**Kick-off: rubber-track undercarriage for a 2 t payload**

A plant rental firm wants a bare hydraulic crawler base for its own small drills and site carriers. Its customers drive through mud and rubble, steer on the spot and rarely report damage. Lost hire days cost the firm more than parts, so this is a mid-priced product. We plan 200 a year.

What it must do:
- Carry 2,000 kg on the crossbeams and travel at 1.5 km/h.
- Climb a 30° slope fully loaded, and hold itself there whenever the oil flow stops.
- Turn on the spot with full load.
- Press on a hard floor with no more than 60 kPa, counted over the tracks' full width.
- Survive a stone carried in between track and wheel.
- Let the hirer reset track tension on site without taking the track off.

What it must fit:
- A shipping pallet space of 1,650 x 1,200 x 510 mm, with a mass of no more than 450 kg.
- The firm's clamps, which grip two plain, level, square crossbeams of 100 mm, 500 mm apart between centres.
- At least 150 mm of clearance under the steelwork across the middle 450 mm.
- The host's oil supply: 25 L/min a side at 14 MPa. There is no electric supply. Each side gets two DN10 main hoses and one DN6 drain to EN 853. They come from between the crossbeams and may hang no lower than 100 mm above the floor.
- Tracks, bearings and seals must be stock sizes that a depot can order.

We are a steel fabrication and machining shop. Our press brake's punches can't reach into a deep, narrow section, and we have no machine that takes a whole welded frame, so fits must survive welding.

**Design reasoning**

**1. Loads**

I allow 400 kg of own mass, so 2,400 kg or 23.5 kN stands on the ground.
- Slope: 23.5 x sin 30° = 11.8 kN. With rolling resistance of a tenth of the weight on the slope, the pull is 13.8 kN.
- Crest: one roller carries a whole side, 11.8 kN. Steering there adds 0.7 x 11.8 = 8.3 kN sideways.
- Turning on the spot: 0.7 x 23.5 x 1.008 / 4 = 4.15 kN m. Over a gauge of 0.77 m that is 5.4 kN a track, or 6.6 kN with rolling resistance.

**2. Track and wheelbase**

I take a stock 230 x 72 track with 42 links. With a 14-tooth sprocket the wheels stand (42 - 14) x 72 / 2 = 1,008 mm apart. Mean pressure is 23.5 kN / (2 x 0.23 x 1.008) = 51 kPa. A 180 mm track would need about 1.09 m on the ground just to reach 60 kPa. It would have no margin and would scrub harder in turns.

Three rollers a side, 220 mm apart, carry the lower run between the end wheels.

**3. Drive that also holds**

Each sprocket needs 6.9 kN x 0.160 m = 1,110 N m. A bought travel drive has a 200 ml orbital motor and a 4.6:1 planetary stage. At 14 MPa it gives 446 x 4.6 x 0.82 = 1,680 N m, or 10.5 kN a track. At 1.5 km/h the motor turns at 114 rpm and takes 22.8 L/min.

A motor without a reducer would need about 500 ml before losses, and its brake would have to be 4.6 times as strong. The hub's own taper bearings take the track loads off the motor shaft.

A spring-applied brake gives 1,750 N m at the sprocket, where the slope asks for 940. Driving oil lifts it through a shuttle valve. Counterbalance valves stop the motors when flow is cut.

**4. Side frame within the brake's reach**

An open-bottomed channel, 156 wide and 185 deep in 8 mm S355, houses rollers and tensioner and lets mud fall out. It is too deep to fold in one piece. Three flat plates would need two long seams a side. Two L-shaped halves, butt-welded along the top, need one.

Nose tie, bulkhead and rib set the inside width during welding and bring the outer wall in against steering loads. The crossbeams are 100 x 100 x 8 tube. Their tops lie 4 mm below the channel's top, beside its bend, so the upper weld has to fill a groove there. The rib carries the rear beam's front wall through to the outer wall. It ends level with the beam's underside, 10 mm clear of the last roller; reaching down to 160 mm above the floor, it would cut into the roller.

**5. Rollers**

The rollers are double-flanged and straddle the track's guide horns. The waist clears the horn tips by 3 mm. Each turns on two 32006 X taper bearings.

With a crest under one flange, the worse bearing takes 11.8 x (35 + 52) / 69 + 8.3 x 65 / 69, about 23 kN. Its static rating is 44 kN. Cassette seals with their own hard sleeves sit behind labyrinth collars.

A flat on each shaft end bears on the roof of a slot in a 6 mm seat strip. The strip carries the load, and the bolts keep the shaft in place.

**6. Tension and stones**

A tension screw's thread would stand in the mud, so I use a grease cylinder behind the idler. It gives 50 mm back for fitting the track and 20 mm forward for wear.

A recoil spring in line with it must not give when the drive stalls in reverse: 2 x (10.47 + 1.4) = 23.7 kN. At 680 N/mm and 35 mm of compression it is preloaded to 23.8 kN. A stone can then push the idler back 20 mm, to 37.4 kN. The 22 mm wire sees 8 x 37,400 x 88 / (π x 22³) = 790 MPa, before the extra stress inside the coils. It therefore has to be hardened, peened and preset.

At that stop the grease pressure is 37.4 kN / 1,257 mm² = 30 MPa, which puts about 97 MPa of hoop stress in the 40/55 barrel.

The idler turns on 32007 X bearings, on a fixed shaft pinned into two slide blocks. These run between welded rails with 1.5 mm to each wall and 1 mm above and below, which a frame left as welded can hold.

**7. Hoses out of harm**

The valve block carries its three ports 40 mm apart, mains below and drain on top. The hoses leave by a notch in the end plate and pass under the rear crossbeam. The lowest main leaves at 146 mm and sinks to 120 past the end plate, to make room for the upper one. So that the drain is on top on both sides, the drives are ordered as a left and right pair. A rolled guard and a bolted cover enclose each motor.

**8. Making 200 a year**

- Frame plates, S355: laser cut. Channel halves get one bend each. Rails and crossbeams are sawn.
- Motor plate: laser cut, then pilot and bolt holes milled before welding, with 0.3 mm of play on the pilot.
- Guard, tabs and covers, S235: laser cut; the guard is rolled.
- Roller wheels, 42CrMo4: drop forged, turned, treads induction hardened. The waist stays as forged.
- Idler wheels and sprockets, 42CrMo4: sand cast with 2° of draft, turned, running surfaces hardened.
- Shafts, collars, cylinders and pistons, C45: turned. Slide blocks, C45: milled from bright flat bar.
- Yokes and spring seats, S355: cut or turned, then machined where they fit.
- Springs: coiled hot, hardened, ground, peened and preset.
- Bought: tracks, drives, bearings, seals, grease valves, hydraulic adapters and fasteners.

**9. Assembly and service**

1. Weld rails and roller seats into the open channel halves. Clamp the halves to tie, bulkhead and rib, and weld the seam.
2. Add wear strip, end plate and motor housing. Join both sides by the crossbeams and paint.
3. Build rollers and idlers on the bench, each bearing pressed to its shoulder.
4. Press the yoke home against the spring, fit castle nut and split pin, and push in the piston.
5. Pin the slide blocks to the idler shaft and bolt the yoke to them. Slide the unit in from the nose and lock the piston from below.
6. Push the rollers up into their seats and bolt them.
7. Bolt on drives and sprockets, then fit the adapters.
8. Push the idlers back, lever the tracks on, fit the grease valves and pump the tracks taut. Fit the covers.

In service, a round cover on the outer wall opens the way to the grease valve. Slackening the valve releases the tension. With a stone jammed, the grease can stand at 30 MPa or more, so the manual must say to open the valve slowly and keep clear of the jet. With the machine jacked up and the track off, a roller drops out after two bolts.

**10. Check against the brief**

- Payload: **to be tested**. I estimate about 100 MPa in the frame in a loaded turn, against a yield of 355.
- Speed: **to be tested**. 1.5 km/h takes 22.8 L/min, so the supply of 25 leaves 2.2 for leakage.
- Climbing: **to be tested**. The drives pull 20.9 kN where 13.8 is needed, but the ground must give a grip of 0.68.
- Holding: **to be tested**. The brakes give 1,750 N m a side where 940 is needed, but the ground must give a grip of 0.58. The host's spools must drain both lines when centred, or trapped oil keeps the brakes lifted.
- Turning: **met** on level ground, 10.5 against 6.6 kN a track; **missed** in a hollow. Standing on its end wheels alone, the unit would need about 12 kN a track. A stronger motor wouldn't help: each track carries 11.8 kN, so the ground would have to give a grip of 12 / 11.8 = 1.0. Will the buyer accept driving out of a hollow before turning?
- Ground pressure: **met** as a mean, 51 kPa against 60; **to be tested** at the front end, with about 58. A load midway between the crossbeams sits 26 mm ahead of the tracks' middle. That puts the whole weight 22 mm ahead, and the front gets 51 x (1 + 6 x 22 / 1,008) = 58 kPa. With the beams 20 mm further forward it would get about 62. Mass and balance are estimates here, so the first unit has to be weighed at both ends. If the front gets more than 60, the crossbeams must move back.
- Stones: **missed**. The idler yields 20 mm; a bigger stone meets a solid stop, and nothing then limits the grease pressure. The cylinder needs a relief valve that opens above 30 MPa and vents inside the channel; the track must then be pumped up again. Its setting has to be worked out, and a passage wide enough to let stiff grease out in time. At full recoil I also estimate 290 to 380 MPa at one sharp corner of the frame, against a yield of 355. That corner needs a radius or a doubling plate, sized for the load at which the grease is relieved.
- Tension on site: **met**, by grease gun behind one cover a side.
- Pallet: **met**, 1,380 x 1,000 x 372 mm, and 1,400 long with the idlers fully forward, in a space of 1,650 x 1,200 x 510.
- Mass: **met**, about 400 kg of the 450 allowed.
- Crossbeams: **met**, 100 mm square at 500 mm centres.
- Clearance: **met**, 176 mm under the beams for the 150 asked. The motor guards hang to 67 mm above the floor, but stay outside the middle 450 mm.
- Hoses: **to be tested** with the host's own. The lowest main leaves its port with its underside 136 mm up and sinks to 110 under the rear beam. With hose ends 70 mm long on the mains and 60 on the drain, all bent as tightly as they may be, the upper main clears that beam by only about 12 mm and the drain by about 8.
- Electric supply: **met**, nothing needs one.
- Stock wear parts: **met** for tracks and for roller and idler bearings; **to be tested** for the cassette seals, whose sizes a supplier has to confirm, and for the drives' own bearings and seals, which their maker has to.
- Fits after welding: **to be tested** at the rollers, whose shafts have only 0.6 mm of play between the walls. The first frame has to be measured there; if the walls draw in further, shafts and collars must be shorter.
- Mud and rubble: **to be tested**, above all on the seals and motor guards.
- Price: **not costed**; it has to be worked out for 200 a year before release.

One trade-off remains: handed drives mean two spares for the depot. The spring is still open. Its preload exceeds the reverse stall load by less than 0.1 kN, so spring tolerance may let the idler move slightly. Its lowest load at 192 mm must be set above 23.75 kN, and stress and grease pressure at the stop worked out again for its highest.

The relief valve and the stronger corner are still missing from the model that follows. It can't be released until both are in and the buyer has accepted that it must leave a hollow before it turns.

design.py (build123d, millimetres) builds the pieces and their assembly, and ends with product, the parts list, where each made piece names the folder of its shop programs. Part 1 of 2:

FILE: design.py
"""Rubber-track undercarriage for 2 t of payload, with two hydraulic travel drives.

The idlers (front) are at -x, the drives at +x, the left track at -y. Heights (_Z) count from the
floor; places across (_U) count from the middle of a track, outward positive.
"""

import functools
import math

from build123d import *


LEFT, RIGHT = SIDES = (-1, 1)
ENDS = (-1, 1)
LOW = (Align.CENTER, Align.CENTER, Align.MIN)
HIGH = (Align.CENTER, Align.CENTER, Align.MAX)
LEAD_IN = 1
DRILL_ANGLE = 140
DRAFT = 2
TAP_DRILL = {8: 6.8, 10: 8.5, 14: 12}
CLEAR_HOLE = {8: 9, 10: 11, 12: 13.5, 14: 15}
WASHER = {14: (15, 28, 2.5)}  # ISO 7089: bore, outside, thickness
HEX_HEAD = {8: (13, 5.3), 14: (21, 8.8)}  # ISO 4017: across flats, height
CAP_HEAD = {8: (13, 6), 10: (16, 8), 12: (18, 10)}  # ISO 4762: diameter, key

# Track and wheel base
TRACK_W, PITCH, LINKS = 230, 72, 42
TEETH = 14
GAUGE = 770
CORD_R = TEETH * PITCH / (2 * math.pi)
CENTRES = (LINKS - TEETH) * PITCH / 2
SPROCKET_X, IDLER_X = CENTRES / 2, -CENTRES / 2
INNER_R, TRACK_T = 140, 46
AXLE_Z = INNER_R + TRACK_T
LINK_PHASE = 26  # the nearest core bar lies this far behind the top of each wheel
HUB_TURN = math.degrees(LINK_PHASE / CORD_R)

# Track section: heights (_H) count from the inner face toward the tread
CROWN_U, VALLEY_H, EDGE_H = 82, 31, (18, 24)
SHOULDER_U, SHOULDER_H = 102, 40
GROOVE_U, GROOVE_H = (12, 16), 22
LUG_TOP, LUG_FOOT, LUG_EDGE_TOP, LUG_EDGE_FOOT = 14, 36, 22, 48
TOE_L, TOE_U, TOE_FLARE = 27, 30, 8
SIPES_U, SIPE = range(36, 77, 10), 0.8
RUNWAY_STEP = 2
FINE_RIBS, FINE_RIB, EDGE_RIB_STEP, FAN_STEPS = 4, (2, 0.8), 6, (3.5, 6)
WINDOW_L, WINDOW_W = 38, 21
CHANNEL_U, CHANNEL_H = 11.5, 17.5
HORN_H, HORN_FOOT_U, HORN_TIP_U, HORN_FOOT_L, HORN_TIP_L = 22, (12, 42), (15, 27), 38, 18
BAR_W, BAR_H, WING_U, WING_ROOT, WING_TIP, HORN_SKIN = 28, 19, 76, (38, 16), (20, 7), 2.5
CORD_U, CORD_T = (22, 72), 4  # 20 turns of steel cord a side

WALL, BEND_R = 8, 10
WELD_PLAY = 0.4
CHANNEL_W, CHANNEL_TOP, CHANNEL_FOOT = 156, 280, 95
WALL_U, INSIDE_U = CHANNEL_W / 2, CHANNEL_W / 2 - WALL
NOSE_X, NOSE_TOP_X, NOSE_FOOT_X, NOSE_Z, REAR_X = -578, -552, -510, 156, 302
IDLER_SLOT_W, IDLER_SLOT_X, IDLER_SLOT_R = 72, -320, 15
BEAM, BEAM_WALL, BEAM_R, BEAM_Z, BEAMS_X = 100, 8, 12, 226, (-276, 224)  # a load midway sits 26 ahead of the tracks' middle: 58 kPa at the front end
BEAM_L = GAUGE - CHANNEL_W
VENT_D, VENT_Z = 10, 200  # vents each closed crossbeam for welding
ACCESS_X, ACCESS_Z, ACCESS_D, ACCESS_SCREWS = -92, 216, 100, 84
OPENING_L, OPENING_H = 64, 44
COVER_T, COVER_BOLT, COVER_BOLT_L = 4, 8, 12
STRIP_X, STRIP_L, STRIP_H, STRIP_T, STRIP_RAMP = -50, 480, 30, 15, 45  # catches a slack top run
# Nose tie, bulkhead and rib are cut to the inside width; the walls are clamped to them before the seam is welded.
TIE_X, TIE_T, TIE_FOOT, TIE_TOP = -296, 8, 100, 153  # between the first roller and the idler, pushed right back and at full recoil
CHANNEL_RIB_X, CHANNEL_RIB_FOOT, TENON_W = BEAMS_X[1] - BEAM / 2, 176, 30  # the rib ends level with the beam's underside, clear of the last roller
ARCH_U, ARCH_R, TIE_ARCH_Z, END_ARCH_Z = (46, 34), 8, 120, 130  # a lifted track meets the walls before its horns reach an arch

# Motor housing
END_T, END_H, END_OUT_U, GUARD_U, NOTCH_H = 20, 192, 86, -130, 116
PLATE_U, PLATE_T = -70, 15
GUARD_R, GUARD_T, GUARD_W, GUARD_TAPER = 119, 8, 82, 8
GUARD_FRONT = REAR_X + END_T - SPROCKET_X
COVER_GAP, COVER_CORNER = 2, 15
TAB_W, TAB_REACH, TAB_T, TAB_X = 24, 14, 8, -131

# Wheel bearings: taper rollers, back to back, packed with grease. The cups stop on a land in the wheel and the cones on a shoulder
# of the shaft; their widths are of ISO 492 class 6X. Cassette seals bring their own hard sleeve. Each is bore, outside, width.
ROLLER_BEARING, ROLLER_SEAL = (30, 55, 17), (40, 62, 12)  # 32006 X, 44 kN static against 23 kN when steering on a crest
IDLER_BEARING, IDLER_SEAL = (35, 62, 18), (45, 70, 12)  # 32007 X, 54 kN static against 25 kN when steering at full recoil
BEARING_PRESS, SHAFT_PRESS, COLLAR_PRESS = 0.02, 0.01, 0.05  # N7 for the cups, which turn under the load, and k5
LAND_RELIEF, SETTING_BAND = 0.25, 0.05  # each face of the land stands back from the shaft's shoulder, for 0.15 to 0.4 of end play
CUP_ANGLE, LAND_STEP, CAGE_ROOM, LABYRINTH, SLEEVE_T, SEAL_LIPS = 12, 3.5, 2, 1, 1.5, (3, 5.5, 8)

# Bottom rollers
ROLLER_D, ROLLER_W, ROLLER_TREAD, ROLLER_RIM, ROLLER_DISH = 130, 120, 16, 8, 4
ROLLER_Z = TRACK_T + ROLLER_D / 2
ROLLERS_X = [220 * k for k in (-1, 0, 1)]
WAIST_D, WAIST_W, WAIST_R = 80, 60, 8  # clears the horns
ROLLER_SHOULDER_D, ROLLER_LAND_U, ROLLER_END_D = 36, 21, 28
ROLLER_SHAFT_L, ROLLER_FLAT, ROLLER_FLAT_L = 2 * INSIDE_U - 0.6, 11, 7
ROLLER_SEAT_T, ROLLER_SEAT_L, ROLLER_SEAT_FOOT, ROLLER_SEAT_H, SLOT_PLAY, SLOT_R, SLOT_LEAD = 6, 560, 100, 45, 0.6, 4, 4
ROLLER_BOLT = 14
ROLLER_BOLT_L, ROLLER_TAP_L, ROLLER_DRILL_L = 30, 23, 29

# Idler and its slide
RIB_W, RIM_W, RIM_T, WEB_T, CAST_R = 20, 60, 12, 16, 6
RIM_R = INNER_R - HORN_H - 0.1
CAST_STOCK, HUB_GRIP = 3, 11
IDLER_HUB_D, IDLER_HUB_W, IDLER_SHOULDER_D, IDLER_LAND_U, IDLER_COLLAR_BORE = 88, 84, 42, 8, 32
BLOCK_U, BLOCK_T, BLOCK_H, BLOCK_NOSE, BLOCK_BELOW, BLOCK_BORE = 56, 25, 75, 36, 28, 30  # 1.5 from each wall
IDLER_SHAFT_L, IDLER_END_D, IDLER_END_U = 136, BLOCK_BORE - 0.05, 43
PIN_D, PIN_L = 8, 70
RAIL_W, RAIL_H, RAIL_X, RAIL_LEAD, RAIL_PLAY = 15, 16, -558, 30, 1
RAIL_WELD = 5  # leg of the flat fillet weld under each upper rail, which the blocks' chamfers clear
BLOCK_CHAMFER = RAIL_WELD + RAIL_PLAY
RAIL_L = TIE_X - RAIL_X
BLOCK_FOOT = AXLE_Z - BLOCK_BELOW

# Recoil spring and grease cylinder, from the yoke back to the bulkhead
SPRING_Z = 214
TAKE_BACK, RECOIL = 50, 20  # the piston keeps 20 more for a worn track
YOKE_X, YOKE_T, YOKE_W, YOKE_INSET = -358, 15, 134, 3  # the yoke stays inside the blocks' outline, clear of the rails
YOKE_BOLT, YOKE_BOLT_L, YOKE_BOLTS_Z, YOKE_TAP_L, YOKE_DRILL_L = 8, 25, (170, 185), 14, 19
BOSS_D, BOSS_L, BOSS_BORE, BOSS_PILOT_D, BOSS_PILOT_L = 62, 50, 23, 56, 10
POCKET_D, NUT_X = 46, -318  # the castle nut lies in the boss, clear of the idler at full recoil
PIN_WAY_W, PIN_WAY_DEPTH = 10, YOKE_T - BOSS_PILOT_L  # the split pin's way across the yoke's front
# 680 N/mm: the preload of 23.8 kN holds the idler against a stall in reverse, so all the stroke is left for a stone; 37.4 kN and 790 MPa at the stop
SPRING_D, SPRING_WIRE, SPRING_COILS, SPRING_L, SPRING_FREE, SPRING_GRIND = 110, 22, 5.15, 192, 227, 0.2
SPRING_PRESET_L = 165  # coiled long, and pressed to this length until it keeps its free length
SEAT_T, SEAT_BORE, SEAT_PRESS, COLLAR_D, COLLAR_T, CENTRING_L, BARREL_D, BORE_D, BORE_L = 10, 63, 0.08, 72, 4, 16, 55, 40, 94
ROD_D, ROD_PITCH, ROD_TIP, ROD_THREAD_L, SPLIT_PIN_D, SPLIT_PIN_AT = 20, 2.5, 24, 34, 4, 18.5
CASTLE_NUT = (30, 16, 28, 22, 4.5)  # DIN 935 M20: across flats, height of the hexagon, crown, whole height, slot
WIPER_D, WIPER_T, GREASE_BAR = 48, 5, 300
RECESS_D = COLLAR_D + 1
SEAT_X = YOKE_X + YOKE_T + SPRING_L
CYLINDER_X = SEAT_X + SEAT_T
BARREL_L = CYLINDER_X - (YOKE_X + YOKE_T + BOSS_L + RECOIL)
CYLINDER_L = CYLINDER_X - NUT_X + ROD_TIP
PISTON_D, PISTON_L, HEAD_D, HEAD_L, HEAD_FLAT, GREASE_WAY_D = 39.85, 92, 55, 33, 25, 12
O_RING, GLAND_D, GLAND_W, GLAND_AT, BACKUP_T = (34, 3.5), 34.3, 6.2, 6, 1.4  # 18% squeeze
SPIGOT_D, SPIGOT_L, SPIGOT_FLAT, SPIGOT_PLAY, CONE_L, CONE_TIP_D = 30, 18, 11, 1, 16, 12
SET_SCREW, SET_SCREW_L = 10, 30
VALVE_THREAD, VALVE_PITCH, VALVE_L, VALVE_TAP_L, VALVE_SEAL = 14, 1.5, 16, 17.5, (14.2, 17.9, 1.5)
VALVE_AT = 18  # from the bulkhead: a socket of 30 clears bulkhead, opening and spring seat
BULKHEAD_X, BULKHEAD_T, BULKHEAD_FOOT, SCALLOP_R = CYLINDER_X + TAKE_BACK + HEAD_L, 20, 170, 14
TENONS = [(BULKHEAD_X, BULKHEAD_T), (CHANNEL_RIB_X, WALL)]

# Sprocket
SPROCKET_T, TIP_R, TIP_ROUND, FLANK_ANGLE, POCKET_PLAY = 20, 165, 4, 35, 1
PAD_D, PAD_T, SPROCKET_BORE = 214, 24, 160.2
SPROCKET_BOLT, SPROCKET_BOLT_L, SPROCKET_BOLTS, SPROCKET_PCD = 10, 40, 9, 184

# Travel drive, a bought unit: orbital motor and parking brake inside the spindle, one planetary stage, turning hub
HUB_D, HUB_END_U, HUB_FLANGE_D, FLANGE_T = 160, 90, 204, 16
LID_D, LID_U, LID_FACE_D, CLIP_U = 144, 80, 137, (86, 88)
OIL_PLUG_R, OIL_PLUG_D, OIL_PLUG_ANGLE, CENTRE_PLUG_D = 55, 22, 70, 16
PILOT_D, MOUNT_D, MOUNT_BOLT, MOUNT_BOLT_L, MOUNT_BOLTS, MOUNT_PCD = 140, 194, 12, 30, 8, 170
PILOT_PLAY = 0.3  # the plate is bored before it is welded
MAIN_BEARING, MAIN_BEARINGS_U = (110, 145, 20), (-16, 8)  # the drive maker's taper roller pair, back to back, 28 kN each when steering
FACE_SEAL, SHROUD_D, SNAP_RING, LOCKNUT = (126, 150, 12), 157, (137, 148), (126, 8)
# Gears and posts are case-hardened, and the four planets share the load: at a stall 6.1 kN a mesh, 1200 MPa on the sun's flanks and 180 MPa in the posts.
MODULE, PRESSURE_ANGLE, SUN, PLANET, RING, PLANETS, BACKLASH = 2, 25, 15, 27, 69, 4, 0.2
GEARS_U, POST_D, POST_R, NEEDLE_D, THRUST_T, RETAINER_T = (37, 75), 24, 2, 32, 2, 4
POST_SCREW, POST_SCREW_L, POST_SCREW_HEAD, GEAR_FLOAT = 6, 16, 13.4, 0.2
ORBIT_R, FACE_W = MODULE * (SUN + PLANET) / 2, GEARS_U[1] - GEARS_U[0] - THRUST_T
MOTOR_D, MOTOR_END_U, MOTOR_FLANGE, MOTOR_BACK_U, MOTOR_NOSE, MOTOR_SHAFT_D, MOTOR_SHAFT_U = 90, -6, (130, 12), -92, (40, 14), 25, -46
# The brake's spring presses 9 kN on ten wet faces: 380 N m at the motor, 1750 at the sprocket; 30 degrees of slope ask 940.
BRAKE_DISCS, DISC_T, DISC_D, PLATE_BORE, BRAKE_SPRING, BRAKE_WALL_U = 5, 1.4, 86, 56, (46, 88, 3, 2), 25
PACK_U = BRAKE_WALL_U - (2 * BRAKE_DISCS + 1) * DISC_T
VALVE_BLOCK_L, VALVE_BLOCK_H, VALVE_BLOCK_T = 88, 104, 28
PORT_STAND_OFF = 16  # a socket on the middle coupling clears the motor's back
PORT_X, PORT_U, PORT_PITCH = -VALVE_BLOCK_L / 2, MOTOR_BACK_U - PORT_STAND_OFF, 40  # a spanner fits between the hose nuts
MAIN_LINE, DRAIN_LINE = (16.66, 1.337, 22, 10), (13.16, 1.337, 19, 6)  # G3/8 and G1/4: thread, pitch, hexagon, bore
PORTS = [(-PORT_PITCH, MAIN_LINE), (0, MAIN_LINE), (PORT_PITCH, DRAIN_LINE)]  # the stiff main lines lie lowest, to pass under the rear crossbeam
PORT_L, FITTING_HEX, CAP_L = 12, 10, 10
DISPLACEMENT, BAR, EFFICIENCY, KM_H = 200, 140, 0.82, 1.5  # ml a turn, working pressure, motor and gears together
DRIVE_TORQUE = round(DISPLACEMENT * BAR / (20 * math.pi) * RING / SUN * EFFICIENCY, -1)
DRIVE_SPEED = round(math.degrees(KM_H * 1e6 / 3600 / CORD_R))
PAYLOAD, OWN_MASS, TRACK_TENSION = 2000, 400, 1400  # kg, kg, and newtons for 15 of sag


def polar(radius, degrees):
    return radius * math.cos(math.radians(degrees)), radius * math.sin(math.radians(degrees))


def tan(degrees):
    return math.tan(math.radians(degrees))


def half_section(*points):
    """An outline of (radius, height), to revolve about Z."""
    with BuildSketch(Plane.XZ) as section:
        Polygon(*points, align=None)
    return section.sketch


def both_ways(points):
    """An outline of (radius, height), followed by its mirror image below z = 0."""
    return [*points, *((r, -z) for r, z in reversed(points))]


def drilled(d, depth):
    """The half section of a blind hole that goes down from z = 0, with the drill's point."""
    return half_section((0, 0), (d / 2, 0), (d / 2, -depth), (0, -depth - d / 2 / tan(DRILL_ANGLE / 2)))


def tapped_hole(thread, thread_l, drill_d, drill_l):
    """The room of a blind tapped hole that goes down from z = 0."""
    with BuildPart() as hole:
        revolve(drilled(drill_d, drill_l), Axis.Z)
        Cylinder(thread / 2, thread_l, align=HIGH)
    return hole.part


def ring(bore, outside, width, start=0):
    with BuildPart() as part:
        with BuildSketch(Plane.XY.offset(start)):
            Circle(outside / 2)
            Circle(bore / 2, mode=Mode.SUBTRACT)
        extrude(amount=width)
    return part.part


def hexagon(flats, height, start=0):
    """A hexagon prism with its corners turned off."""
    corner = flats / math.sqrt(3)
    drop = (corner - flats / 2) * tan(30)
    with BuildPart() as part:
        with BuildSketch(Plane.XY.offset(start)):
            RegularPolygon(flats / 2, 6, major_radius=False)
        extrude(amount=height)
        low, high, edge = start, start + height, flats / 2 - 0.1
        revolve(half_section((0, low), (edge, low), (corner + 0.1, low + drop), (corner + 0.1, high - drop), (edge, high), (0, high)), Axis.Z, mode=Mode.INTERSECT)
    return part.part


def key_socket(flats, depth, top):
    with BuildPart() as part:
        with BuildSketch(Plane.XY.offset(top)):
            RegularPolygon(flats / 2, 6, major_radius=False)
        extrude(amount=-depth)
    return part.part


# ---------------------------------------------------------------- track


def link_places(phase):
    """Each pitch of the loop, on its inner face: x along the run, y toward the tread, z across."""
    places = []
    for k in range(LINKS // 2):
        run = phase + k * PITCH
        turn = math.degrees(max(run - CENTRES, 0) / CORD_R)
        place = Pos(IDLER_X + min(run, CENTRES), 0) * Rot(0, 0, -turn) * Pos(0, INNER_R)
        places += [place, Rot(0, 0, 180) * place]
    return places


def loop(points):
    """A section of (across, height), led round both wheels."""
    with BuildPart() as band:
        with BuildSketch(Plane((SPROCKET_X, INNER_R, 0), x_dir=(0, 0, 1), z_dir=(-1, 0, 0))) as section:
            Polygon(*points, align=None)
        extrude(section.sketch, CENTRES, dir=(-1, 0, 0))
        revolve(section.sketch, Axis((SPROCKET_X, 0, 0), (0, 0, -1)), 180)
        add(Rot(0, 0, 180) * band.part)
    return band.part


def across_both(points):
    return [*points, *((-u, h) for u, h in reversed(points))]


def lug_section(u, top, foot, floor):
    """A lug's hollow-flanked section; it stands a little proud, for the tread's outline to trim."""
    high, low = TRACK_T + 2, floor - 2
    with BuildSketch(Plane.XY.offset(u)) as section:
        with BuildLine():
            Line((-top / 2, high), (top / 2, high))
            SagittaArc((top / 2, high), (foot / 2, low), -2.5)
            Line((foot / 2, low), (-foot / 2, low))
            SagittaArc((-foot / 2, low), (-top / 2, high), -2.5)
        make_face()
    return section.sketch


def lug():
    """An L-shaped lug: a bar across the track that spreads at the shoulder, and a toe by the groove."""
    start, end = GROOVE_U[0] / 2, TRACK_W / 2 + 3
    with BuildPart() as part:
        bar = [lug_section(u, LUG_TOP, LUG_FOOT, VALLEY_H) for u in (start, CROWN_U)]
        loft([*bar, lug_section(end, LUG_EDGE_TOP, LUG_EDGE_FOOT, EDGE_H[1])], ruled=True)
        for height, flare in ((TRACK_T + 1, 0), (VALLEY_H - 4, TOE_FLARE)):
            with BuildSketch(Plane.XZ.offset(-height)) as toe:
                Polygon((0, start), (-TOE_L - flare, start), (-TOE_L - flare, TOE_U + flare), (0, TOE_U + flare), align=None)
                fillet(toe.vertices().group_by(Axis.X)[0].sort_by(Axis.Y)[-1], 5)
        loft()
    return part.part


def fine_rib(start, end):
    """A small ridge that lies on the rubber from start to end."""
    (wide, high), way = FINE_RIB, Vector(end) - Vector(start)
    with BuildPart() as part:
        with BuildSketch(Plane(start, x_dir=Vector(0, 1, 0).cross(way).cross(way).cross(way), z_dir=way)):
            Polygon((0, high), (-wide / 2, 0), (0, -high), (wide / 2, 0), align=None)
        extrude(amount=way.length)
    return part.part


def fine_ribs(start, end, steps):
    """A row of ridges from one (across, height) of the section to another; steps is their spacing at each end."""
    start, end = Vector(0, start[1] + 0.1, start[0]), Vector(0, end[1] + 0.1, end[0])
    margin = (end - start) * 0.05
    offsets = [k - (FINE_RIBS - 1) / 2 for k in range(FINE_RIBS)]
    return [fine_rib(start + margin + Vector(k * steps[0], 0), end - margin + Vector(k * steps[1], 0)) for k in offsets]


def horn(less=0):
    """A guide horn; less by the rubber skin, it is the steel inside."""
    with BuildPart() as part:
        for height, length, (inner, outer) in ((BAR_H / 2, HORN_FOOT_L, HORN_FOOT_U), (less - HORN_H, HORN_TIP_L, HORN_TIP_U)):
            with BuildSketch(Plane.XZ.offset(-height)) as section:
                with Locations((0, (inner + outer) / 2)):
                    Rectangle(length - 2 * less, outer - inner - 2 * less)
                if not less:
                    fillet(section.vertices().group_by(Axis.Y)[-1], length / 4)
        loft()
    return part.part


def core_bar():
    """A forged core bar: the bridge that the sprocket drives, two guide horns and two wings."""
    steel_horn = horn(HORN_SKIN)
    with BuildPart() as half:
        with BuildSketch():
            with Locations((0, BAR_H / 2)):
                SlotOverall(BAR_W, BAR_H)
        extrude(amount=CHANNEL_U + 1)
        for u, (width, depth) in ((CHANNEL_U + 1, WING_ROOT), (WING_U, WING_TIP)):
            with BuildSketch(Plane.XY.offset(u)):
                with Locations((0, BAR_H - depth / 2)):
                    Rectangle(width, depth)
        loft()
        add(steel_horn)
        mirror(about=Plane.XY)
    return half.part


@functools.cache
def make_track_core():
    """The steel of the track: 42 core bars on two endless bands of cord."""
    low, high = CORD_R - INNER_R - CORD_T / 2, CORD_R - INNER_R + CORD_T / 2
    bands = [loop([(e * CORD_U[0], low), (e * CORD_U[1], low), (e * CORD_U[1], high), (e * CORD_U[0], high)]) for e in ENDS]
    bar = core_bar()
    with BuildPart() as core:
        add(bands)
        with Locations(*link_places(LINK_PHASE)):
            add(bar)
    return core.part


def make_track():
    """The rubber of the track, with its tread, sprocket holes and room for the steel."""
    edge, spare = TRACK_W / 2, 5
    step, outer_edge = (CROWN_U + RUNWAY_STEP, RUNWAY_STEP + 1), EDGE_H[1]
    inner_edge = EDGE_H[0] + spare * (EDGE_H[0] - step[1]) / (edge - step[0])
    carcass = loop(across_both([(CHANNEL_U, CHANNEL_H), (CHANNEL_U, 0), (CROWN_U, 0), step, (edge + spare, inner_edge), (edge + spare, outer_edge), (CROWN_U, VALLEY_H)]))
    sipes = [p for u in SIPES_U for p in ((u - SIPE, TRACK_T), (u, TRACK_T - SIPE), (u + SIPE, TRACK_T))]
    outside = [(GROOVE_U[0], GROOVE_H), (GROOVE_U[1], TRACK_T), *sipes, (CROWN_U, TRACK_T), (SHOULDER_U, SHOULDER_H), (edge, outer_edge), (edge, 0)]
    beyond_tread = loop(across_both([*outside, (edge + 2 * spare, 0), (edge + 2 * spare, TRACK_T + 2 * spare)]))
    per_row, core = [lug(), horn()], make_track_core()
    # ridges cross the sloping inner edge over each core bar, and fan out on the end of each lug
    ridges = fine_ribs(step, (edge, EDGE_H[0]), 2 * [EDGE_RIB_STEP]) + fine_ribs((SHOULDER_U, SHOULDER_H), (edge, outer_edge), FAN_STEPS)
    with BuildPart() as window:
        with BuildSketch(Plane.XZ):
            RectangleRounded(WINDOW_L, WINDOW_W, 6)
        extrude(amount=-VALLEY_H)
    with BuildPart() as track:
        add(carcass)
        with Locations(*link_places(LINK_PHASE)):
            with Locations(Rot(0, 0, 0), Rot(0, 180, 0)):
                add(per_row)
        add(beyond_tread, mode=Mode.SUBTRACT)
        with Locations(*link_places(LINK_PHASE + PITCH / 2)):
            add(window.part, mode=Mode.SUBTRACT)
        add(core, mode=Mode.SUBTRACT)
        with Locations(*link_places(LINK_PHASE)):
            with Locations(Rot(0, 0, 0), Rot(0, 180, 0)):
                add(ridges)
    return track.part


# ---------------------------------------------------------------- frame


def nose_corner():
    """What the slanted cut of the blank takes off the nose, where it runs through a bend."""
    centre = Vector(0, INSIDE_U - BEND_R, CHANNEL_TOP - WALL - BEND_R)
    with BuildPart() as corner:
        for k in range(7):
            way = Vector(0, *polar(1, 90 * k / 6))
            with BuildSketch(Plane(centre, x_dir=(1, 0, 0), z_dir=Vector(1, 0, 0).cross(way))):
                x, near, far = NOSE_X + (NOSE_TOP_X - NOSE_X) * k / 6, BEND_R - 1, BEND_R + WALL + 1
                Polygon((NOSE_X - 5, near), (x, near), (x, far), (NOSE_X - 5, far), align=None)
        loft()
    return corner.part


def channel_half():
    """Half the top of a side channel, and its wall on +y."""
    # The U is deeper than the brake can fold: two halves are butt-welded along the top, from both sides, and the seam is ground flush
    corner = nose_corner()
    with BuildPart() as half:
        with BuildSketch(Plane.YZ.offset(NOSE_X)) as section:
            Polygon((0, CHANNEL_TOP), (0, CHANNEL_TOP - WALL), (INSIDE_U, CHANNEL_TOP - WALL), (INSIDE_U, CHANNEL_FOOT), (WALL_U, CHANNEL_FOOT), (WALL_U, CHANNEL_TOP), align=None)
            for height, radius in ((-2, BEND_R), (-1, BEND_R + WALL)):
                fillet(section.vertices().group_by(Axis.Y)[height].sort_by(Axis.X)[-1], radius)
        extrude(amount=REAR_X - NOSE_X, dir=(1, 0, 0))
        # wall: nose cut back underneath, holes for the roller bolts
        with BuildSketch(Plane.XZ):
            Polygon((NOSE_X, CHANNEL_FOOT), (NOSE_FOOT_X, CHANNEL_FOOT), (NOSE_X, NOSE_Z), align=None)
            with Locations(*[(x, ROLLER_Z) for x in ROLLERS_X]):
                Circle(CLEAR_HOLE[ROLLER_BOLT] / 2)
        extrude(amount=-WALL_U, mode=Mode.SUBTRACT)
        # top: cut back at the front, slotted for the idler, notched for the tenons of bulkhead and rib
        add(corner, mode=Mode.SUBTRACT)
        with BuildSketch(Plane.XY.offset(CHANNEL_TOP)):
            with Locations((NOSE_X, 0)):
                Rectangle(2 * (NOSE_TOP_X - NOSE_X), 2 * (INSIDE_U - BEND_R))
                RectangleRounded(2 * (IDLER_SLOT_X - NOSE_X), IDLER_SLOT_W, IDLER_SLOT_R)
            for x, thickness in TENONS:
                with Locations((x + thickness / 2, 0)):
                    Rectangle(thickness + WELD_PLAY, TENON_W + WELD_PLAY)
        extrude(amount=-WALL, mode=Mode.SUBTRACT)
    return half.part


def make_right_outer_channel():
    half = channel_half()
    with BuildPart() as channel:
        add(half)
        # the way to the grease valve, and its cover's threads
        with BuildSketch(Plane.XZ):
            with Locations((ACCESS_X, ACCESS_Z)):
                SlotOverall(OPENING_L, OPENING_H)
                with GridLocations(ACCESS_SCREWS, 0, 2, 1):
                    Circle(COVER_BOLT / 2)
        extrude(amount=-WALL_U, mode=Mode.SUBTRACT)
    return channel.part


def make_left_inner_channel():
    half = channel_half()
    with BuildPart() as channel:
        add(half)
        with BuildSketch(Plane.XZ):
            with Locations(*[(x, VENT_Z) for x in BEAMS_X]):
                Circle(VENT_D / 2)
        extrude(amount=-WALL_U, mode=Mode.SUBTRACT)
    return channel.part


def make_left_outer_channel():
    return mirror(make_right_outer_channel(), Plane.XZ)


def make_right_inner_channel():
    return mirror(make_left_inner_channel(), Plane.XZ)


def make_crossbeam():
    with BuildPart() as beam:
        with BuildSketch():
            RectangleRounded(BEAM, BEAM, BEAM_R)
            RectangleRounded(BEAM - 2 * BEAM_WALL, BEAM - 2 * BEAM_WALL, BEAM_R - BEAM_WALL, mode=Mode.SUBTRACT)
        extrude(amount=BEAM_L / 2, both=True)
    return beam.part


def horn_arch(foot, top):
    """The way for the track's guide horns through a plate's lower edge."""
    with BuildSketch() as arch:
        Polygon(*across_both([(ARCH_U[0], foot), (ARCH_U[1], top)]), align=None)
        fillet(arch.vertices().group_by(Axis.Y)[-1], ARCH_R)
    return arch.sketch


def make_end_plate():
    """Closes the channel and carries the motor plate; the host's hoses enter by the notch, whose edges are ground round."""
    arch = horn_arch(-END_H / 2, END_ARCH_Z - AXLE_Z)
    with BuildPart() as plate:
        with BuildSketch() as outline:
            with Locations((GUARD_U, 0)):
                Rectangle(END_OUT_U - GUARD_U, END_H, align=(Align.MIN, Align.CENTER))
                RectangleRounded(2 * (-WALL_U - GUARD_U), NOTCH_H, 8, mode=Mode.SUBTRACT)
            fillet(outline.vertices().group_by(Axis.X)[0] + outline.vertices().group_by(Axis.X)[-1], 2)
            add(arch, mode=Mode.SUBTRACT)
        extrude(amount=END_T / 2, both=True)
    return plate.part


def make_nose_tie():
    """Joins the walls under the front crossbeam, so that both carry the side load of steering."""
    arch = horn_arch(0, TIE_ARCH_Z - TIE_FOOT)
    with BuildPart() as tie:
        with BuildSketch():
            Rectangle(2 * INSIDE_U, TIE_TOP - TIE_FOOT, align=(Align.CENTER, Align.MIN))
            add(arch, mode=Mode.SUBTRACT)
        extrude(amount=TIE_T / 2, both=True)
    return tie.part


def diaphragm(foot):
    """A plate across the channel, with y = 0 on the spring's axis; a tenon in the top locates it."""
    with BuildSketch() as outline:
        with Locations((0, foot - SPRING_Z)):
            Rectangle(2 * INSIDE_U, CHANNEL_TOP - WALL - foot, align=(Align.CENTER, Align.MIN))
            chamfer(outline.vertices().group_by(Axis.Y)[-1], BEND_R)
            Rectangle(TENON_W, CHANNEL_TOP - foot, align=(Align.CENTER, Align.MIN))
    return outline.sketch


def make_channel_rib():
    """Carries the rear crossbeam's front wall through to the outer wall."""
    outline = diaphragm(CHANNEL_RIB_FOOT)
    with BuildPart() as rib:
        extrude(outline, WALL / 2, both=True)
    return rib.part


def make_roller_seat():
    """Doubles a wall's foot. The flat of each roller shaft bears on the roof of a slot, which also keeps it from turning."""
    half, foot = (ROLLER_END_D + SLOT_PLAY) / 2, ROLLER_SEAT_FOOT - ROLLER_Z
    with BuildSketch() as slot:
        Polygon(*across_both([(half + SLOT_LEAD, foot), (half, foot + SLOT_LEAD), (half, ROLLER_FLAT)]), align=None)
        fillet(slot.vertices().group_by(Axis.Y)[-1], SLOT_R)
    with BuildPart() as seat:
        with BuildSketch():
            with Locations((0, foot)):
                RectangleRounded(ROLLER_SEAT_L, ROLLER_SEAT_H, SLOT_R, align=(Align.CENTER, Align.MIN))
            with Locations(*[(x, 0) for x in ROLLERS_X]):
                add(slot.sketch, mode=Mode.SUBTRACT)
        extrude(amount=ROLLER_SEAT_T / 2, both=True)
    return seat.part


def d_outline(radius, front):
    """The housing's D about the drive's axis: a round tail, and two sides that close in toward the front."""
    x, y = polar(radius, 90 + GUARD_TAPER)
    half = y - (x - front) * tan(GUARD_TAPER)
    with BuildSketch() as outline:
        with BuildLine():
            Polyline((x, y), (front, half), (front, -half), (x, -y))
            ThreePointArc((x, -y), (radius, 0), (x, y))
        make_face()
    return outline.sketch


def guard_leg():
    """Length of the guard's straight legs, whose outer corners touch the end plate."""
    return (polar(GUARD_R, 90 + GUARD_TAPER)[0] - GUARD_FRONT) / math.cos(math.radians(GUARD_TAPER))


def tab_places():
    """The cover's three screws, each with x toward the guard's wall."""
    inside = GUARD_R - GUARD_T
    x, y = polar(inside - TAB_REACH, 90 + GUARD_TAPER)
    side = y - (x - TAB_X) * tan(GUARD_TAPER)
    tail = math.sqrt(inside**2 - (TAB_W / 2) ** 2) - TAB_REACH
    return [Location((tail, 0)), *(Location((TAB_X, e * side), e * (90 + GUARD_TAPER)) for e in ENDS)]


def mount_places():
    return PolarLocations(MOUNT_PCD / 2, MOUNT_BOLTS, 180 / MOUNT_BOLTS).local_locations


def make_motor_plate():
    outline, bolts = d_outline(GUARD_R - GUARD_T - WELD_PLAY / 2, GUARD_FRONT), mount_places()
    with BuildPart() as plate:
        extrude(outline, PLATE_T, dir=(0, 0, 1))
        # the travel drive's frame flange: pilot 140, 8 x M12 on a circle of 170
        Hole((PILOT_D + PILOT_PLAY) / 2)
        chamfer(plate.faces().sort_by(Axis.Z)[-1].inner_wires()[0].edges(), LEAD_IN)
        with Locations(*bolts):
            Hole(CLEAR_HOLE[MOUNT_BOLT] / 2)
    return plate.part


def make_motor_guard():
    leg = guard_leg()
    with BuildPart() as guard:
        with BuildSketch():
            with BuildLine():
                tail = CenterArc((0, 0), GUARD_R - GUARD_T / 2, -90 - GUARD_TAPER, 180 + 2 * GUARD_TAPER)
                PolarLine(tail @ 0, leg, 180 - GUARD_TAPER)
                PolarLine(tail @ 1, leg, 180 + GUARD_TAPER)
            trace(line_width=GUARD_T)
        extrude(amount=GUARD_W, dir=(0, 0, 1))
    return guard.part


def make_cover_tab():
    with BuildPart() as tab:
        with BuildSketch():
            Circle(TAB_W / 2)
            Rectangle(TAB_REACH, TAB_W, align=(Align.MIN, Align.CENTER))
        extrude(amount=TAB_T)
        Hole(COVER_BOLT / 2)
    return tab.part


def make_motor_cover():
    outline, screws = d_outline(GUARD_R - GUARD_T - COVER_GAP, GUARD_FRONT + COVER_GAP), tab_places()
    with BuildPart() as cover:
        with BuildSketch() as sheet:
            add(outline)
            fillet(sheet.vertices().group_by(Axis.X)[0], COVER_CORNER)
        extrude(amount=COVER_T, dir=(0, 0, 1))
        with Locations(*screws):
            Hole(CLEAR_HOLE[COVER_BOLT] / 2)
    return cover.part


def make_access_cover():
    with BuildPart() as cover:
        Cylinder(ACCESS_D / 2, COVER_T, align=LOW)
        with GridLocations(ACCESS_SCREWS, 0, 2, 1):
            Hole(CLEAR_HOLE[COVER_BOLT] / 2)
    return cover.part


def make_guide_rail():
    """Flat bar; its front end is mitred to lead the slide block in along the face y = 0. It is tacked on a gauge and welded along its underside, where the torch has room."""
    with BuildPart() as rail:
        with BuildSketch():
            Polygon((0, -RAIL_H), (RAIL_L, -RAIL_H), (RAIL_L, 0), (RAIL_H * tan(RAIL_LEAD), 0), align=None)
        extrude(amount=RAIL_W / 2, both=True)
    return rail.part


def make_bulkhead():
    """Takes the piston's thrust; the flat in its hole keeps the grease valve turned outward, and a set screw comes up from below."""
    outline = diaphragm(BULKHEAD_FOOT)
    with BuildPart() as plate:
        with BuildSketch():
            add(outline)
            # a scallop keeps the weld off the access cover's rear thread
            with Locations((INSIDE_U, ACCESS_Z - SPRING_Z)):
                Circle(SCALLOP_R, mode=Mode.SUBTRACT)
        extrude(amount=BULKHEAD_T / 2, both=True)
        with BuildSketch():
            Circle((SPIGOT_D + SPIGOT_PLAY) / 2)
            split(bisect_by=Plane.YZ.offset(SPIGOT_FLAT + SPIGOT_PLAY / 2), keep=Keep.BOTTOM)
        extrude(amount=BULKHEAD_T / 2, both=True, mode=Mode.SUBTRACT)
        with BuildSketch(Plane.XZ):
            Circle(SET_SCREW / 2)
        extrude(amount=SPRING_Z - BULKHEAD_FOOT, mode=Mode.SUBTRACT)
    return plate.part


def make_wear_strip():
    with BuildPart() as strip:
        with BuildSketch() as outline:
            Polygon(*across_both([(STRIP_L / 2, 0), (STRIP_L / 2, STRIP_H / 3), (STRIP_L / 2 - STRIP_RAMP, STRIP_H)]), align=None)
            fillet(outline.vertices().group_by(Axis.Y)[-1], STRIP_RAMP)
        extrude(amount=STRIP_T / 2, both=True)
    return strip.part


# ---------------------------------------------------------------- wheels


def seal_place(bearing, land):
    """The floor of a wheel's seal seat, from the wheel's middle."""
    return land + bearing[2] + CAGE_ROOM


def bearing_bore(bearing, seal, land, face):
    """Half a wheel's bore, from its face inward: the seal's seat, the cup's seat and the land, each with a lead-in and a shoulder."""
    cup, case, floor, lead, stop = (bearing[1] - BEARING_PRESS) / 2, seal[1] / 2, seal_place(bearing, land), LEAD_IN, land - LAND_RELIEF
    return [(0, face), (case + lead, face), (case, face - lead), (case, floor), (cup + lead, floor), (cup, floor - lead), (cup, stop), (bearing[1] / 2 - LAND_STEP, stop)]


def wheel_shaft(bearing, shoulder_d, land, collar_bore):
    """Half a shaft's outline from the collar's seat inward: it steps up to the cone's seat, and then to the shoulder."""
    cone, collar, step = (bearing[0] + SHAFT_PRESS) / 2, (collar_bore + COLLAR_PRESS) / 2, land + bearing[2] - LEAD_IN / 2
    return [(collar, step), (cone - LEAD_IN / 2, step), (cone, step - LEAD_IN), (cone, land), (shoulder_d / 2, land)]


def collar_outline(seal, length):
    """An end collar's outside, from the end that bears on the cone: the seal's seat, then the head that covers the seal."""
    neck, head, start, edge = seal[0] / 2, seal[1] / 2 - LABYRINTH, CAGE_ROOM + seal[2] + LABYRINTH, LEAD_IN / 2
    return [(neck - edge, 0), (neck, 2 * LEAD_IN), (neck, start), (head, start), (head, length - edge), (head - edge, length)]


def end_collar(bore, seal, length):
    """Pressed on the shaft against the cone. Its head lies in the wheel's mouth as a labyrinth, and the frame or block backs it."""
    r, edge = bore / 2, LEAD_IN / 2
    with BuildPart() as collar:
        revolve(half_section((r, edge), (r + edge, 0), *collar_outline(seal, length), (r, length)), Axis.Z)
    return collar.part


def roller_flank(radius):
    """Where a flange's inner flank reaches this radius, from the roller's middle."""
    return WAIST_W / 2 + (radius - WAIST_D / 2) * (ROLLER_W - WAIST_W - 2 * ROLLER_TREAD) / (ROLLER_D - WAIST_D)


def make_roller_wheel():
    """Two flanges run on the rubber on each side of the horns; the waist, left as forged, clears their tips."""
    rim, face = ROLLER_D / 2, ROLLER_W / 2
    dish = rim - ROLLER_RIM
    outline = [(0, face - ROLLER_DISH), (dish - ROLLER_DISH, face - ROLLER_DISH), (dish, face), (rim - 2 * LEAD_IN, face), (rim, face - 2 * LEAD_IN), (rim, roller_flank(rim)), (WAIST_D / 2, WAIST_W / 2)]
    with BuildPart() as wheel:
        revolve(half_section(*both_ways(outline)), Axis.Z)
        fillet([e for e in wheel.edges().filter_by(GeomType.CIRCLE) if math.isclose(e.radius, WAIST_D / 2)], WAIST_R)
        revolve(half_section(*both_ways(bearing_bore(ROLLER_BEARING, ROLLER_SEAL, ROLLER_LAND_U, face - ROLLER_DISH))), Axis.Z, mode=Mode.SUBTRACT)
    return wheel.part


def make_roller_shaft():
    """Each end has one flat, on +y, for the roller seat."""
    inner, end = wheel_shaft(ROLLER_BEARING, ROLLER_SHOULDER_D, ROLLER_LAND_U, ROLLER_END_D), ROLLER_SHAFT_L / 2
    tip = inner[0][0]
    thread = tapped_hole(ROLLER_BOLT, ROLLER_TAP_L, TAP_DRILL[ROLLER_BOLT], ROLLER_DRILL_L)
    with BuildPart() as shaft:
        revolve(half_section(*both_ways([(0, end), (tip - LEAD_IN, end), (tip, end - LEAD_IN), *inner])), Axis.Z)
        with Locations(Pos(0, 0, end), Rot(0, 180, 0) * Pos(0, 0, end)):
            add(thread, mode=Mode.SUBTRACT)
            with Locations((0, ROLLER_FLAT)):
                Box(ROLLER_END_D, tip, ROLLER_FLAT_L, align=(Align.CENTER, Align.MIN, Align.MAX), mode=Mode.SUBTRACT)
    return shaft.part


def make_roller_collar():
    return end_collar(ROLLER_END_D, ROLLER_SEAL, ROLLER_SHAFT_L / 2 - ROLLER_SEAT_T - ROLLER_LAND_U - ROLLER_BEARING[2])


def make_idler_collar():
    return end_collar(IDLER_COLLAR_BORE, IDLER_SEAL, BLOCK_U - BLOCK_T / 2 - IDLER_LAND_U - IDLER_BEARING[2])


def idler_casting(hub_face):
    """The idler as cast: rib, rim, web and hub, drafted from the parting in its middle."""
    draft, rim, rib, web = tan(DRAFT), RIM_W / 2, RIB_W / 2, WEB_T / 2
    inside, hub = RIM_R - RIM_T, IDLER_HUB_D / 2 + CAST_STOCK
    outline = [
        (0, 0), (INNER_R, 0), (INNER_R - rib * draft, rib), (RIM_R, rib + 1), (RIM_R - (rim - rib) * draft, rim), (inside, rim), (inside - (rim - web) * draft, web),
        (hub + (IDLER_HUB_W / 2 - web) * draft, web), (hub - (hub_face - IDLER_HUB_W / 2) * draft, hub_face), (0, hub_face),
    ]
    with BuildPart() as casting:
        revolve(half_section(*outline), Axis.Z)
        circles = casting.edges().filter_by(GeomType.CIRCLE)
        fillet(circles.group_by(Axis.Z)[1], CAST_R)
        fillet([e for e in circles if e.radius >= inside and e.arc_center.Z >= rib], CAST_R / 2)
        mirror(about=Plane.XY)
    return casting.part


def make_idler_wheel():
    """Its rib runs on the core bars between the horns, its rim on their tips."""
    face, hub, cast = IDLER_HUB_W / 2, IDLER_HUB_D / 2, IDLER_HUB_D / 2 + 2 * CAST_STOCK
    casting = idler_casting(face)
    with BuildPart() as wheel:
        add(casting)
        # both ends of the hub are turned true
        for e in ENDS:
            stock = [(hub - LEAD_IN, face), (hub, face - LEAD_IN), (hub, face - HUB_GRIP), (cast, face - HUB_GRIP), (cast, face)]
            revolve(half_section(*[(r, e * z) for r, z in stock]), Axis.Z, mode=Mode.SUBTRACT)
        revolve(half_section(*both_ways(bearing_bore(IDLER_BEARING, IDLER_SEAL, IDLER_LAND_U, face))), Axis.Z, mode=Mode.SUBTRACT)
    return wheel.part


def make_idler_shaft():
    inner, end, tip = wheel_shaft(IDLER_BEARING, IDLER_SHOULDER_D, IDLER_LAND_U, IDLER_COLLAR_BORE), IDLER_SHAFT_L / 2, IDLER_END_D / 2
    seat = inner[0][0]
    outline = [(0, end), (tip - LEAD_IN, end), (tip, end - LEAD_IN), (tip, IDLER_END_U), (seat - LEAD_IN / 2, IDLER_END_U), (seat, IDLER_END_U - LEAD_IN), *inner]
    with BuildPart() as shaft:
        revolve(half_section(*both_ways(outline)), Axis.Z)
        with BuildSketch(Plane.XZ):
            with GridLocations(0, 2 * BLOCK_U, 1, 2):
                Circle(PIN_D / 2)
        extrude(amount=seat, both=True, mode=Mode.SUBTRACT)
    return shaft.part


def sprocket_outline():
    """Fourteen pockets for the track's core bars, 230 x 72; one lies on +y."""
    root = BAR_H / 2 + POCKET_PLAY / 2
    spread, floor = (BAR_W + POCKET_PLAY) / 2 - root + POCKET_PLAY, INNER_R - 0.1
    corner = spread + root * tan(45 - FLANK_ANGLE / 2)
    with BuildSketch() as pocket:
        Polygon(*across_both([(corner, floor), (corner + (TIP_R - floor) * tan(FLANK_ANGLE), TIP_R)]), align=None)
        fillet(pocket.vertices().group_by(Axis.Y)[0], root)
    with BuildSketch() as outline:
        Circle(TIP_R)
        with PolarLocations(0, TEETH):
            add(pocket.sketch, mode=Mode.SUBTRACT)
        fillet([v for v in outline.vertices() if math.isclose(math.hypot(v.X, v.Y), TIP_R)], TIP_ROUND)
    return outline.sketch


def sprocket_casting(pad_t):
    """The toothed disc with its bolt pad, drafted from the parting in its middle."""
    outline, pad, face = sprocket_outline(), PAD_D / 2, SPROCKET_T / 2
    with BuildPart() as casting:
        extrude(outline, face, dir=(0, 0, 1), taper=DRAFT)
        revolve(half_section((0, 0), (pad + PAD_T / 2, 0), (pad + (PAD_T - pad_t) / 2, pad_t / 2), (0, pad_t / 2)), Axis.Z)
        mirror(about=Plane.XY)
    return casting.part


def make_sprocket():
    casting = sprocket_casting(PAD_T)
    with BuildPart() as sprocket:
        add(casting)
        # the travel drive's hub flange: pilot 160, 9 x M10 on a circle of 184
        bore, face = SPROCKET_BORE / 2, PAD_T / 2
        revolve(half_section(*both_ways([(0, face), (bore + LEAD_IN, face), (bore, face - LEAD_IN)])), Axis.Z, mode=Mode.SUBTRACT)
        with PolarLocations(SPROCKET_PCD / 2, SPROCKET_BOLTS):
            Hole(CLEAR_HOLE[SPROCKET_BOLT] / 2)
    return sprocket.part

# ---------------------------------------------------------------- tensioner


def make_slide_block():
    length = YOKE_X - IDLER_X
    thread = tapped_hole(YOKE_BOLT, YOKE_TAP_L, TAP_DRILL[YOKE_BOLT], YOKE_DRILL_L)
    with BuildPart() as block:
        with BuildSketch():
            with Locations((-BLOCK_NOSE, -BLOCK_BELOW)):
                Rectangle(BLOCK_NOSE + length, BLOCK_H, align=Align.MIN)
        extrude(amount=BLOCK_T / 2, both=True)
        chamfer(block.edges().filter_by(Axis.X).group_by(Axis.Y)[-1], BLOCK_CHAMFER)
        Hole(BLOCK_BORE / 2)
        chamfer(block.edges().filter_by(GeomType.CIRCLE), LEAD_IN)
        with Locations(Plane.XZ):
            Hole(PIN_D / 2)
        with Locations(*[Pos(length, z - AXLE_Z) * Rot(0, 90, 0) for z in YOKE_BOLTS_Z]):
            add(thread, mode=Mode.SUBTRACT)
    return block.part


def make_yoke_plate():
    """Wide where it meets the blocks, round above them so that it passes between the upper rails. Its front is +z."""
    with BuildPart() as plate:
        with BuildSketch():
            with Locations((0, BLOCK_FOOT + BLOCK_H / 2 - SPRING_Z)):
                RectangleRounded(YOKE_W, BLOCK_H - 2 * YOKE_INSET, 3)
            Circle(SPRING_D / 2)
        extrude(amount=YOKE_T / 2, both=True)
        Hole((BOSS_PILOT_D + WELD_PLAY) / 2)
        with Locations(*[(e * BLOCK_U, z - SPRING_Z) for e in ENDS for z in YOKE_BOLTS_Z]):
            Hole(CLEAR_HOLE[YOKE_BOLT] / 2)
        # a groove lets the split pin in, and a punch at its legs, while a press holds the yoke home; the boss's weld stops at it
        with Locations((0, 0, YOKE_T / 2)):
            Box(YOKE_W, PIN_WAY_W, PIN_WAY_DEPTH, align=HIGH, mode=Mode.SUBTRACT)
    return plate.part


def make_yoke_boss():
    """Centres the spring, houses the castle nut, and meets the cylinder before the spring goes solid. Its short pilot is welded from the front."""
    with BuildPart() as boss:
        Cylinder(BOSS_D / 2, BOSS_L, align=LOW)
        Cylinder(BOSS_PILOT_D / 2, BOSS_PILOT_L, align=HIGH)
        Hole(BOSS_BORE / 2)
        with Locations((0, 0, NUT_X - YOKE_X - YOKE_T)):
            Cylinder(POCKET_D / 2, BOSS_L, align=HIGH, mode=Mode.SUBTRACT)
        ends = boss.edges().group_by(Axis.Z)
        chamfer(ends[0] + ends[-1], LEAD_IN)
    return boss.part


def make_recoil_spring():
    return ring(SPRING_D - 2 * SPRING_WIRE, SPRING_D, SPRING_L, SPRING_GRIND)


def make_spring_seat():
    """The cylinder's collar lies in its recess."""
    with BuildPart() as seat:
        Cylinder(SPRING_D / 2, SEAT_T, align=LOW)
        Hole(SEAT_BORE / 2)
        Cylinder(RECESS_D / 2, COLLAR_T, align=LOW, mode=Mode.SUBTRACT)
        chamfer(seat.edges().group_by(Axis.Z)[2].sort_by(SortBy.RADIUS)[0], LEAD_IN)
    return seat.part


def make_grease_cylinder():
    """Mouth at z = 0; the spring's tie rod, M20 at its tip, is turned on the closed end."""
    collar, barrel, rod, bore, wiper = COLLAR_D / 2, BARREL_D / 2, ROD_D / 2, BORE_D / 2, WIPER_D / 2
    land, land_end, centring = (SEAT_BORE + SEAT_PRESS) / 2, SEAT_T, BOSS_D / 2
    with BuildPart() as cylinder:
        revolve(half_section(
            (0, 0), (collar - LEAD_IN, 0), (collar, LEAD_IN), (collar, COLLAR_T), (land, COLLAR_T), (land, land_end), (centring, land_end + 2 * LEAD_IN),
            (centring, land_end + CENTRING_L), (barrel, land_end + 2 * CENTRING_L), (barrel, BARREL_L - LEAD_IN), (barrel - LEAD_IN, BARREL_L),
            (rod, BARREL_L), (rod, CYLINDER_L - 2 * LEAD_IN), (rod - 2 * LEAD_IN, CYLINDER_L), (0, CYLINDER_L),
        ), Axis.Z)
        revolve(half_section(
            (0, 0), (wiper + LEAD_IN / 2, 0), (wiper, LEAD_IN / 2), (wiper, WIPER_T), (bore + LEAD_IN, WIPER_T), (bore, WIPER_T + 3 * LEAD_IN), (bore, BORE_L), (0, BORE_L),
        ), Axis.Z, mode=Mode.SUBTRACT)
        with Locations(Pos(0, 0, CYLINDER_X - NUT_X + SPLIT_PIN_AT) * Rot(0, 90, 0)):
            Hole(SPLIT_PIN_D / 2)
    return cylinder.part


def make_grease_piston():
    """Its head bears on the bulkhead at z = 0; grease goes from the valve on +x to the tip. The spigot's flat runs out on a cone, which finds the bulkhead's hole."""
    head, rod, spigot, tip = HEAD_D / 2, PISTON_D / 2, SPIGOT_D / 2, HEAD_L + PISTON_L
    gland, tail = tip - GLAND_AT, SPIGOT_L + CONE_L
    port = tapped_hole(VALVE_THREAD, VALVE_TAP_L, VALVE_THREAD - VALVE_PITCH, HEAD_FLAT)
    with BuildPart() as way:
        revolve(drilled(GREASE_WAY_D, tip - VALVE_AT), Axis.Z)
    with BuildPart() as piston:
        revolve(half_section(
            (0, -tail), (CONE_TIP_D / 2, -tail), (spigot, -SPIGOT_L), (spigot, 0),
            (head - LEAD_IN, 0), (head, LEAD_IN), (head, HEAD_L - LEAD_IN), (head - LEAD_IN, HEAD_L), (rod, HEAD_L), (rod, tip - 2 * LEAD_IN), (rod - LEAD_IN, tip), (0, tip),
        ), Axis.Z)
        # groove for an O-ring 34 x 3.5 and its backup ring
        add(ring(GLAND_D, HEAD_D, GLAND_W, gland - GLAND_W), mode=Mode.SUBTRACT)
        with Locations((HEAD_FLAT, 0, 0)):
            Box(head, HEAD_D, HEAD_L, align=(Align.MIN, Align.CENTER, Align.MIN), mode=Mode.SUBTRACT)
        with Locations((SPIGOT_FLAT, 0, 0)):
            Box(spigot, SPIGOT_D, tail, align=(Align.MIN, Align.CENTER, Align.MAX), mode=Mode.SUBTRACT)
        with Locations((0, 0, tip)):
            add(way.part, mode=Mode.SUBTRACT)
        with Locations(Pos(HEAD_FLAT, 0, VALVE_AT) * Rot(0, 90, 0)):
            add(port, mode=Mode.SUBTRACT)
    return piston.part


# ---------------------------------------------------------------- travel drive (bought; z is the place across)


def gear_outline(teeth, tip, root, thinner):
    """Involute teeth, the first on +x."""
    pitch = MODULE * teeth / 2
    base = pitch * math.cos(math.radians(PRESSURE_ANGLE))

    def half_angle(radius):
        pressure = math.acos(min(base / radius, 1))
        return 90 / teeth + math.degrees(tan(PRESSURE_ANGLE) - math.radians(PRESSURE_ANGLE) - math.tan(pressure) + pressure - thinner / (2 * pitch))

    flank = [max(base, root), pitch, tip]
    with BuildSketch() as outline:
        with BuildLine():
            for k in range(teeth):
                angle, step = 360 * k / teeth, 360 / teeth
                rising, falling = ([polar(r, angle + e * half_angle(r)) for r in flank] for e in ENDS)
                ThreePointArc(*rising)
                Line(rising[-1], falling[-1])
                ThreePointArc(*falling)
                gap = [polar(root, angle + half_angle(root)), polar(root, angle + step - half_angle(root))]
                Polyline(*([falling[0], *gap, polar(base, angle + step - half_angle(base))] if root < base else gap))
        make_face()
    return outline.sketch


def spur_outline(teeth):
    return gear_outline(teeth, MODULE * (teeth / 2 + 1), MODULE * (teeth / 2 - 1.25), BACKLASH)


def planet_places():
    return PolarLocations(ORBIT_R, PLANETS).local_locations


def make_drive_spindle():
    """The fixed housing, of forged steel: frame flange, seal pocket, bearing journal, the brake's end wall, and four posts for the planets."""
    mount, journal, gap = PLATE_U + PLATE_T, MAIN_BEARING[0] / 2, -PAD_T / 2 - FLANGE_T - 1
    pocket, shoulder, centre = gap + 0.5 - FACE_SEAL[2], FACE_SEAL[0] / 2 - 1, MODULE * SUN / 2 + 3
    bolts, posts = mount_places(), planet_places()
    with BuildPart() as post:
        Cylinder(POST_D / 2 + 2 * POST_R, 1, align=HIGH)
        Cylinder(POST_D / 2, GEARS_U[1] - GEARS_U[0], align=LOW)
        fillet(post.edges().filter_by(GeomType.CIRCLE).group_by(Axis.Z)[1].sort_by(SortBy.RADIUS)[0], POST_R)
        with Locations((0, 0, GEARS_U[1] - GEARS_U[0])):
            Hole(POST_SCREW / 2, POST_SCREW_L)
    with BuildPart() as carrier:
        with Locations(*[Pos(0, 0, GEARS_U[0]) * place for place in posts]):
            add(post.part)
        Cylinder(journal - 0.2, GEARS_U[1], align=LOW, mode=Mode.INTERSECT)
    with BuildPart() as spindle:
        revolve(half_section(
            (MOTOR_D / 2, PLATE_U), (PILOT_D / 2 - LEAD_IN, PLATE_U), (PILOT_D / 2, PLATE_U + LEAD_IN), (PILOT_D / 2, mount), (MOUNT_D / 2, mount), (MOUNT_D / 2, mount + FLANGE_T),
            (SHROUD_D / 2, mount + FLANGE_T), (SHROUD_D / 2, gap), (FACE_SEAL[1] / 2, gap), (FACE_SEAL[1] / 2, pocket), (shoulder, pocket),
            (shoulder, MAIN_BEARINGS_U[0]), (journal, MAIN_BEARINGS_U[0]), (journal, GEARS_U[0]), (centre, GEARS_U[0]), (centre, BRAKE_WALL_U), (MOTOR_D / 2, BRAKE_WALL_U),
        ), Axis.Z)
        add(carrier.part)
        with Locations(*bolts):
            Hole(MOUNT_BOLT / 2)
    return spindle.part


def make_orbital_motor():
    """The case of the 200 ml motor, which lies inside the spindle, with its flange screws; its nose guides the brake piston."""
    flange, nose, bore = PLATE_U - MOTOR_FLANGE[1], MOTOR_END_U + MOTOR_NOSE[1], MOTOR_SHAFT_D / 2 + 0.03
    socket = key_socket(6, 4, 0)
    with BuildPart() as motor:
        revolve(half_section(
            (0, MOTOR_BACK_U), (MOTOR_D / 2 + 4, MOTOR_BACK_U), (MOTOR_D / 2 + 4, flange), (MOTOR_FLANGE[0] / 2, flange), (MOTOR_FLANGE[0] / 2, PLATE_U), (MOTOR_D / 2, PLATE_U),
            (MOTOR_D / 2, MOTOR_END_U), (MOTOR_NOSE[0] / 2, MOTOR_END_U), (MOTOR_NOSE[0] / 2, nose), (bore, nose), (bore, MOTOR_SHAFT_U - 0.1), (0, MOTOR_SHAFT_U - 0.1),
        ), Axis.Z)
        with Locations(Plane.XY.offset(flange - 8).location * Rot(180, 0, 0)):
            with PolarLocations(MOTOR_FLANGE[0] / 2 - 8, 6):
                Cylinder(6.5, 8, align=HIGH)
                add(socket, mode=Mode.SUBTRACT)
    return motor.part


def make_brake_spring():
    """A disc spring, drawn as it presses."""
    bore, outside, thickness, rise = BRAKE_SPRING
    with BuildPart() as spring:
        revolve(half_section((bore / 2, 0), (outside / 2, rise), (outside / 2, rise + thickness), (bore / 2, thickness)), Axis.Z)
    return spring.part


def make_brake_piston():
    """Oil from the valve block's shuttle lifts it off the plates at 2 MPa."""
    # its two seals are not drawn
    start = MOTOR_END_U + sum(BRAKE_SPRING[2:])
    with BuildPart() as piston:
        add(ring(MOTOR_NOSE[0], MOTOR_D, PACK_U - start, start))
        add(ring(MOTOR_NOSE[0], PLATE_BORE, 1, PACK_U - 1), mode=Mode.SUBTRACT)
    return piston.part


def make_brake_plates():
    """The steel plates, which are splined into the spindle."""
    # plates and splines are drawn as one comb
    with BuildPart() as plates:
        add(ring(DISC_D + 1, MOTOR_D, BRAKE_WALL_U - PACK_U, PACK_U))
        for k in range(BRAKE_DISCS + 1):
            add(ring(PLATE_BORE, MOTOR_D, DISC_T, PACK_U + 2 * k * DISC_T))
    return plates.part


def make_brake_discs():
    """The friction discs, on a hub that is splined to the motor's shaft."""
    # discs and hub are drawn as one comb
    with BuildPart() as discs:
        add(ring(MOTOR_SHAFT_D, PLATE_BORE - 2, (2 * BRAKE_DISCS - 1) * DISC_T, PACK_U + DISC_T))
        for k in range(BRAKE_DISCS):
            add(ring(MOTOR_SHAFT_D, DISC_D, DISC_T, PACK_U + (2 * k + 1) * DISC_T))
    return discs.part
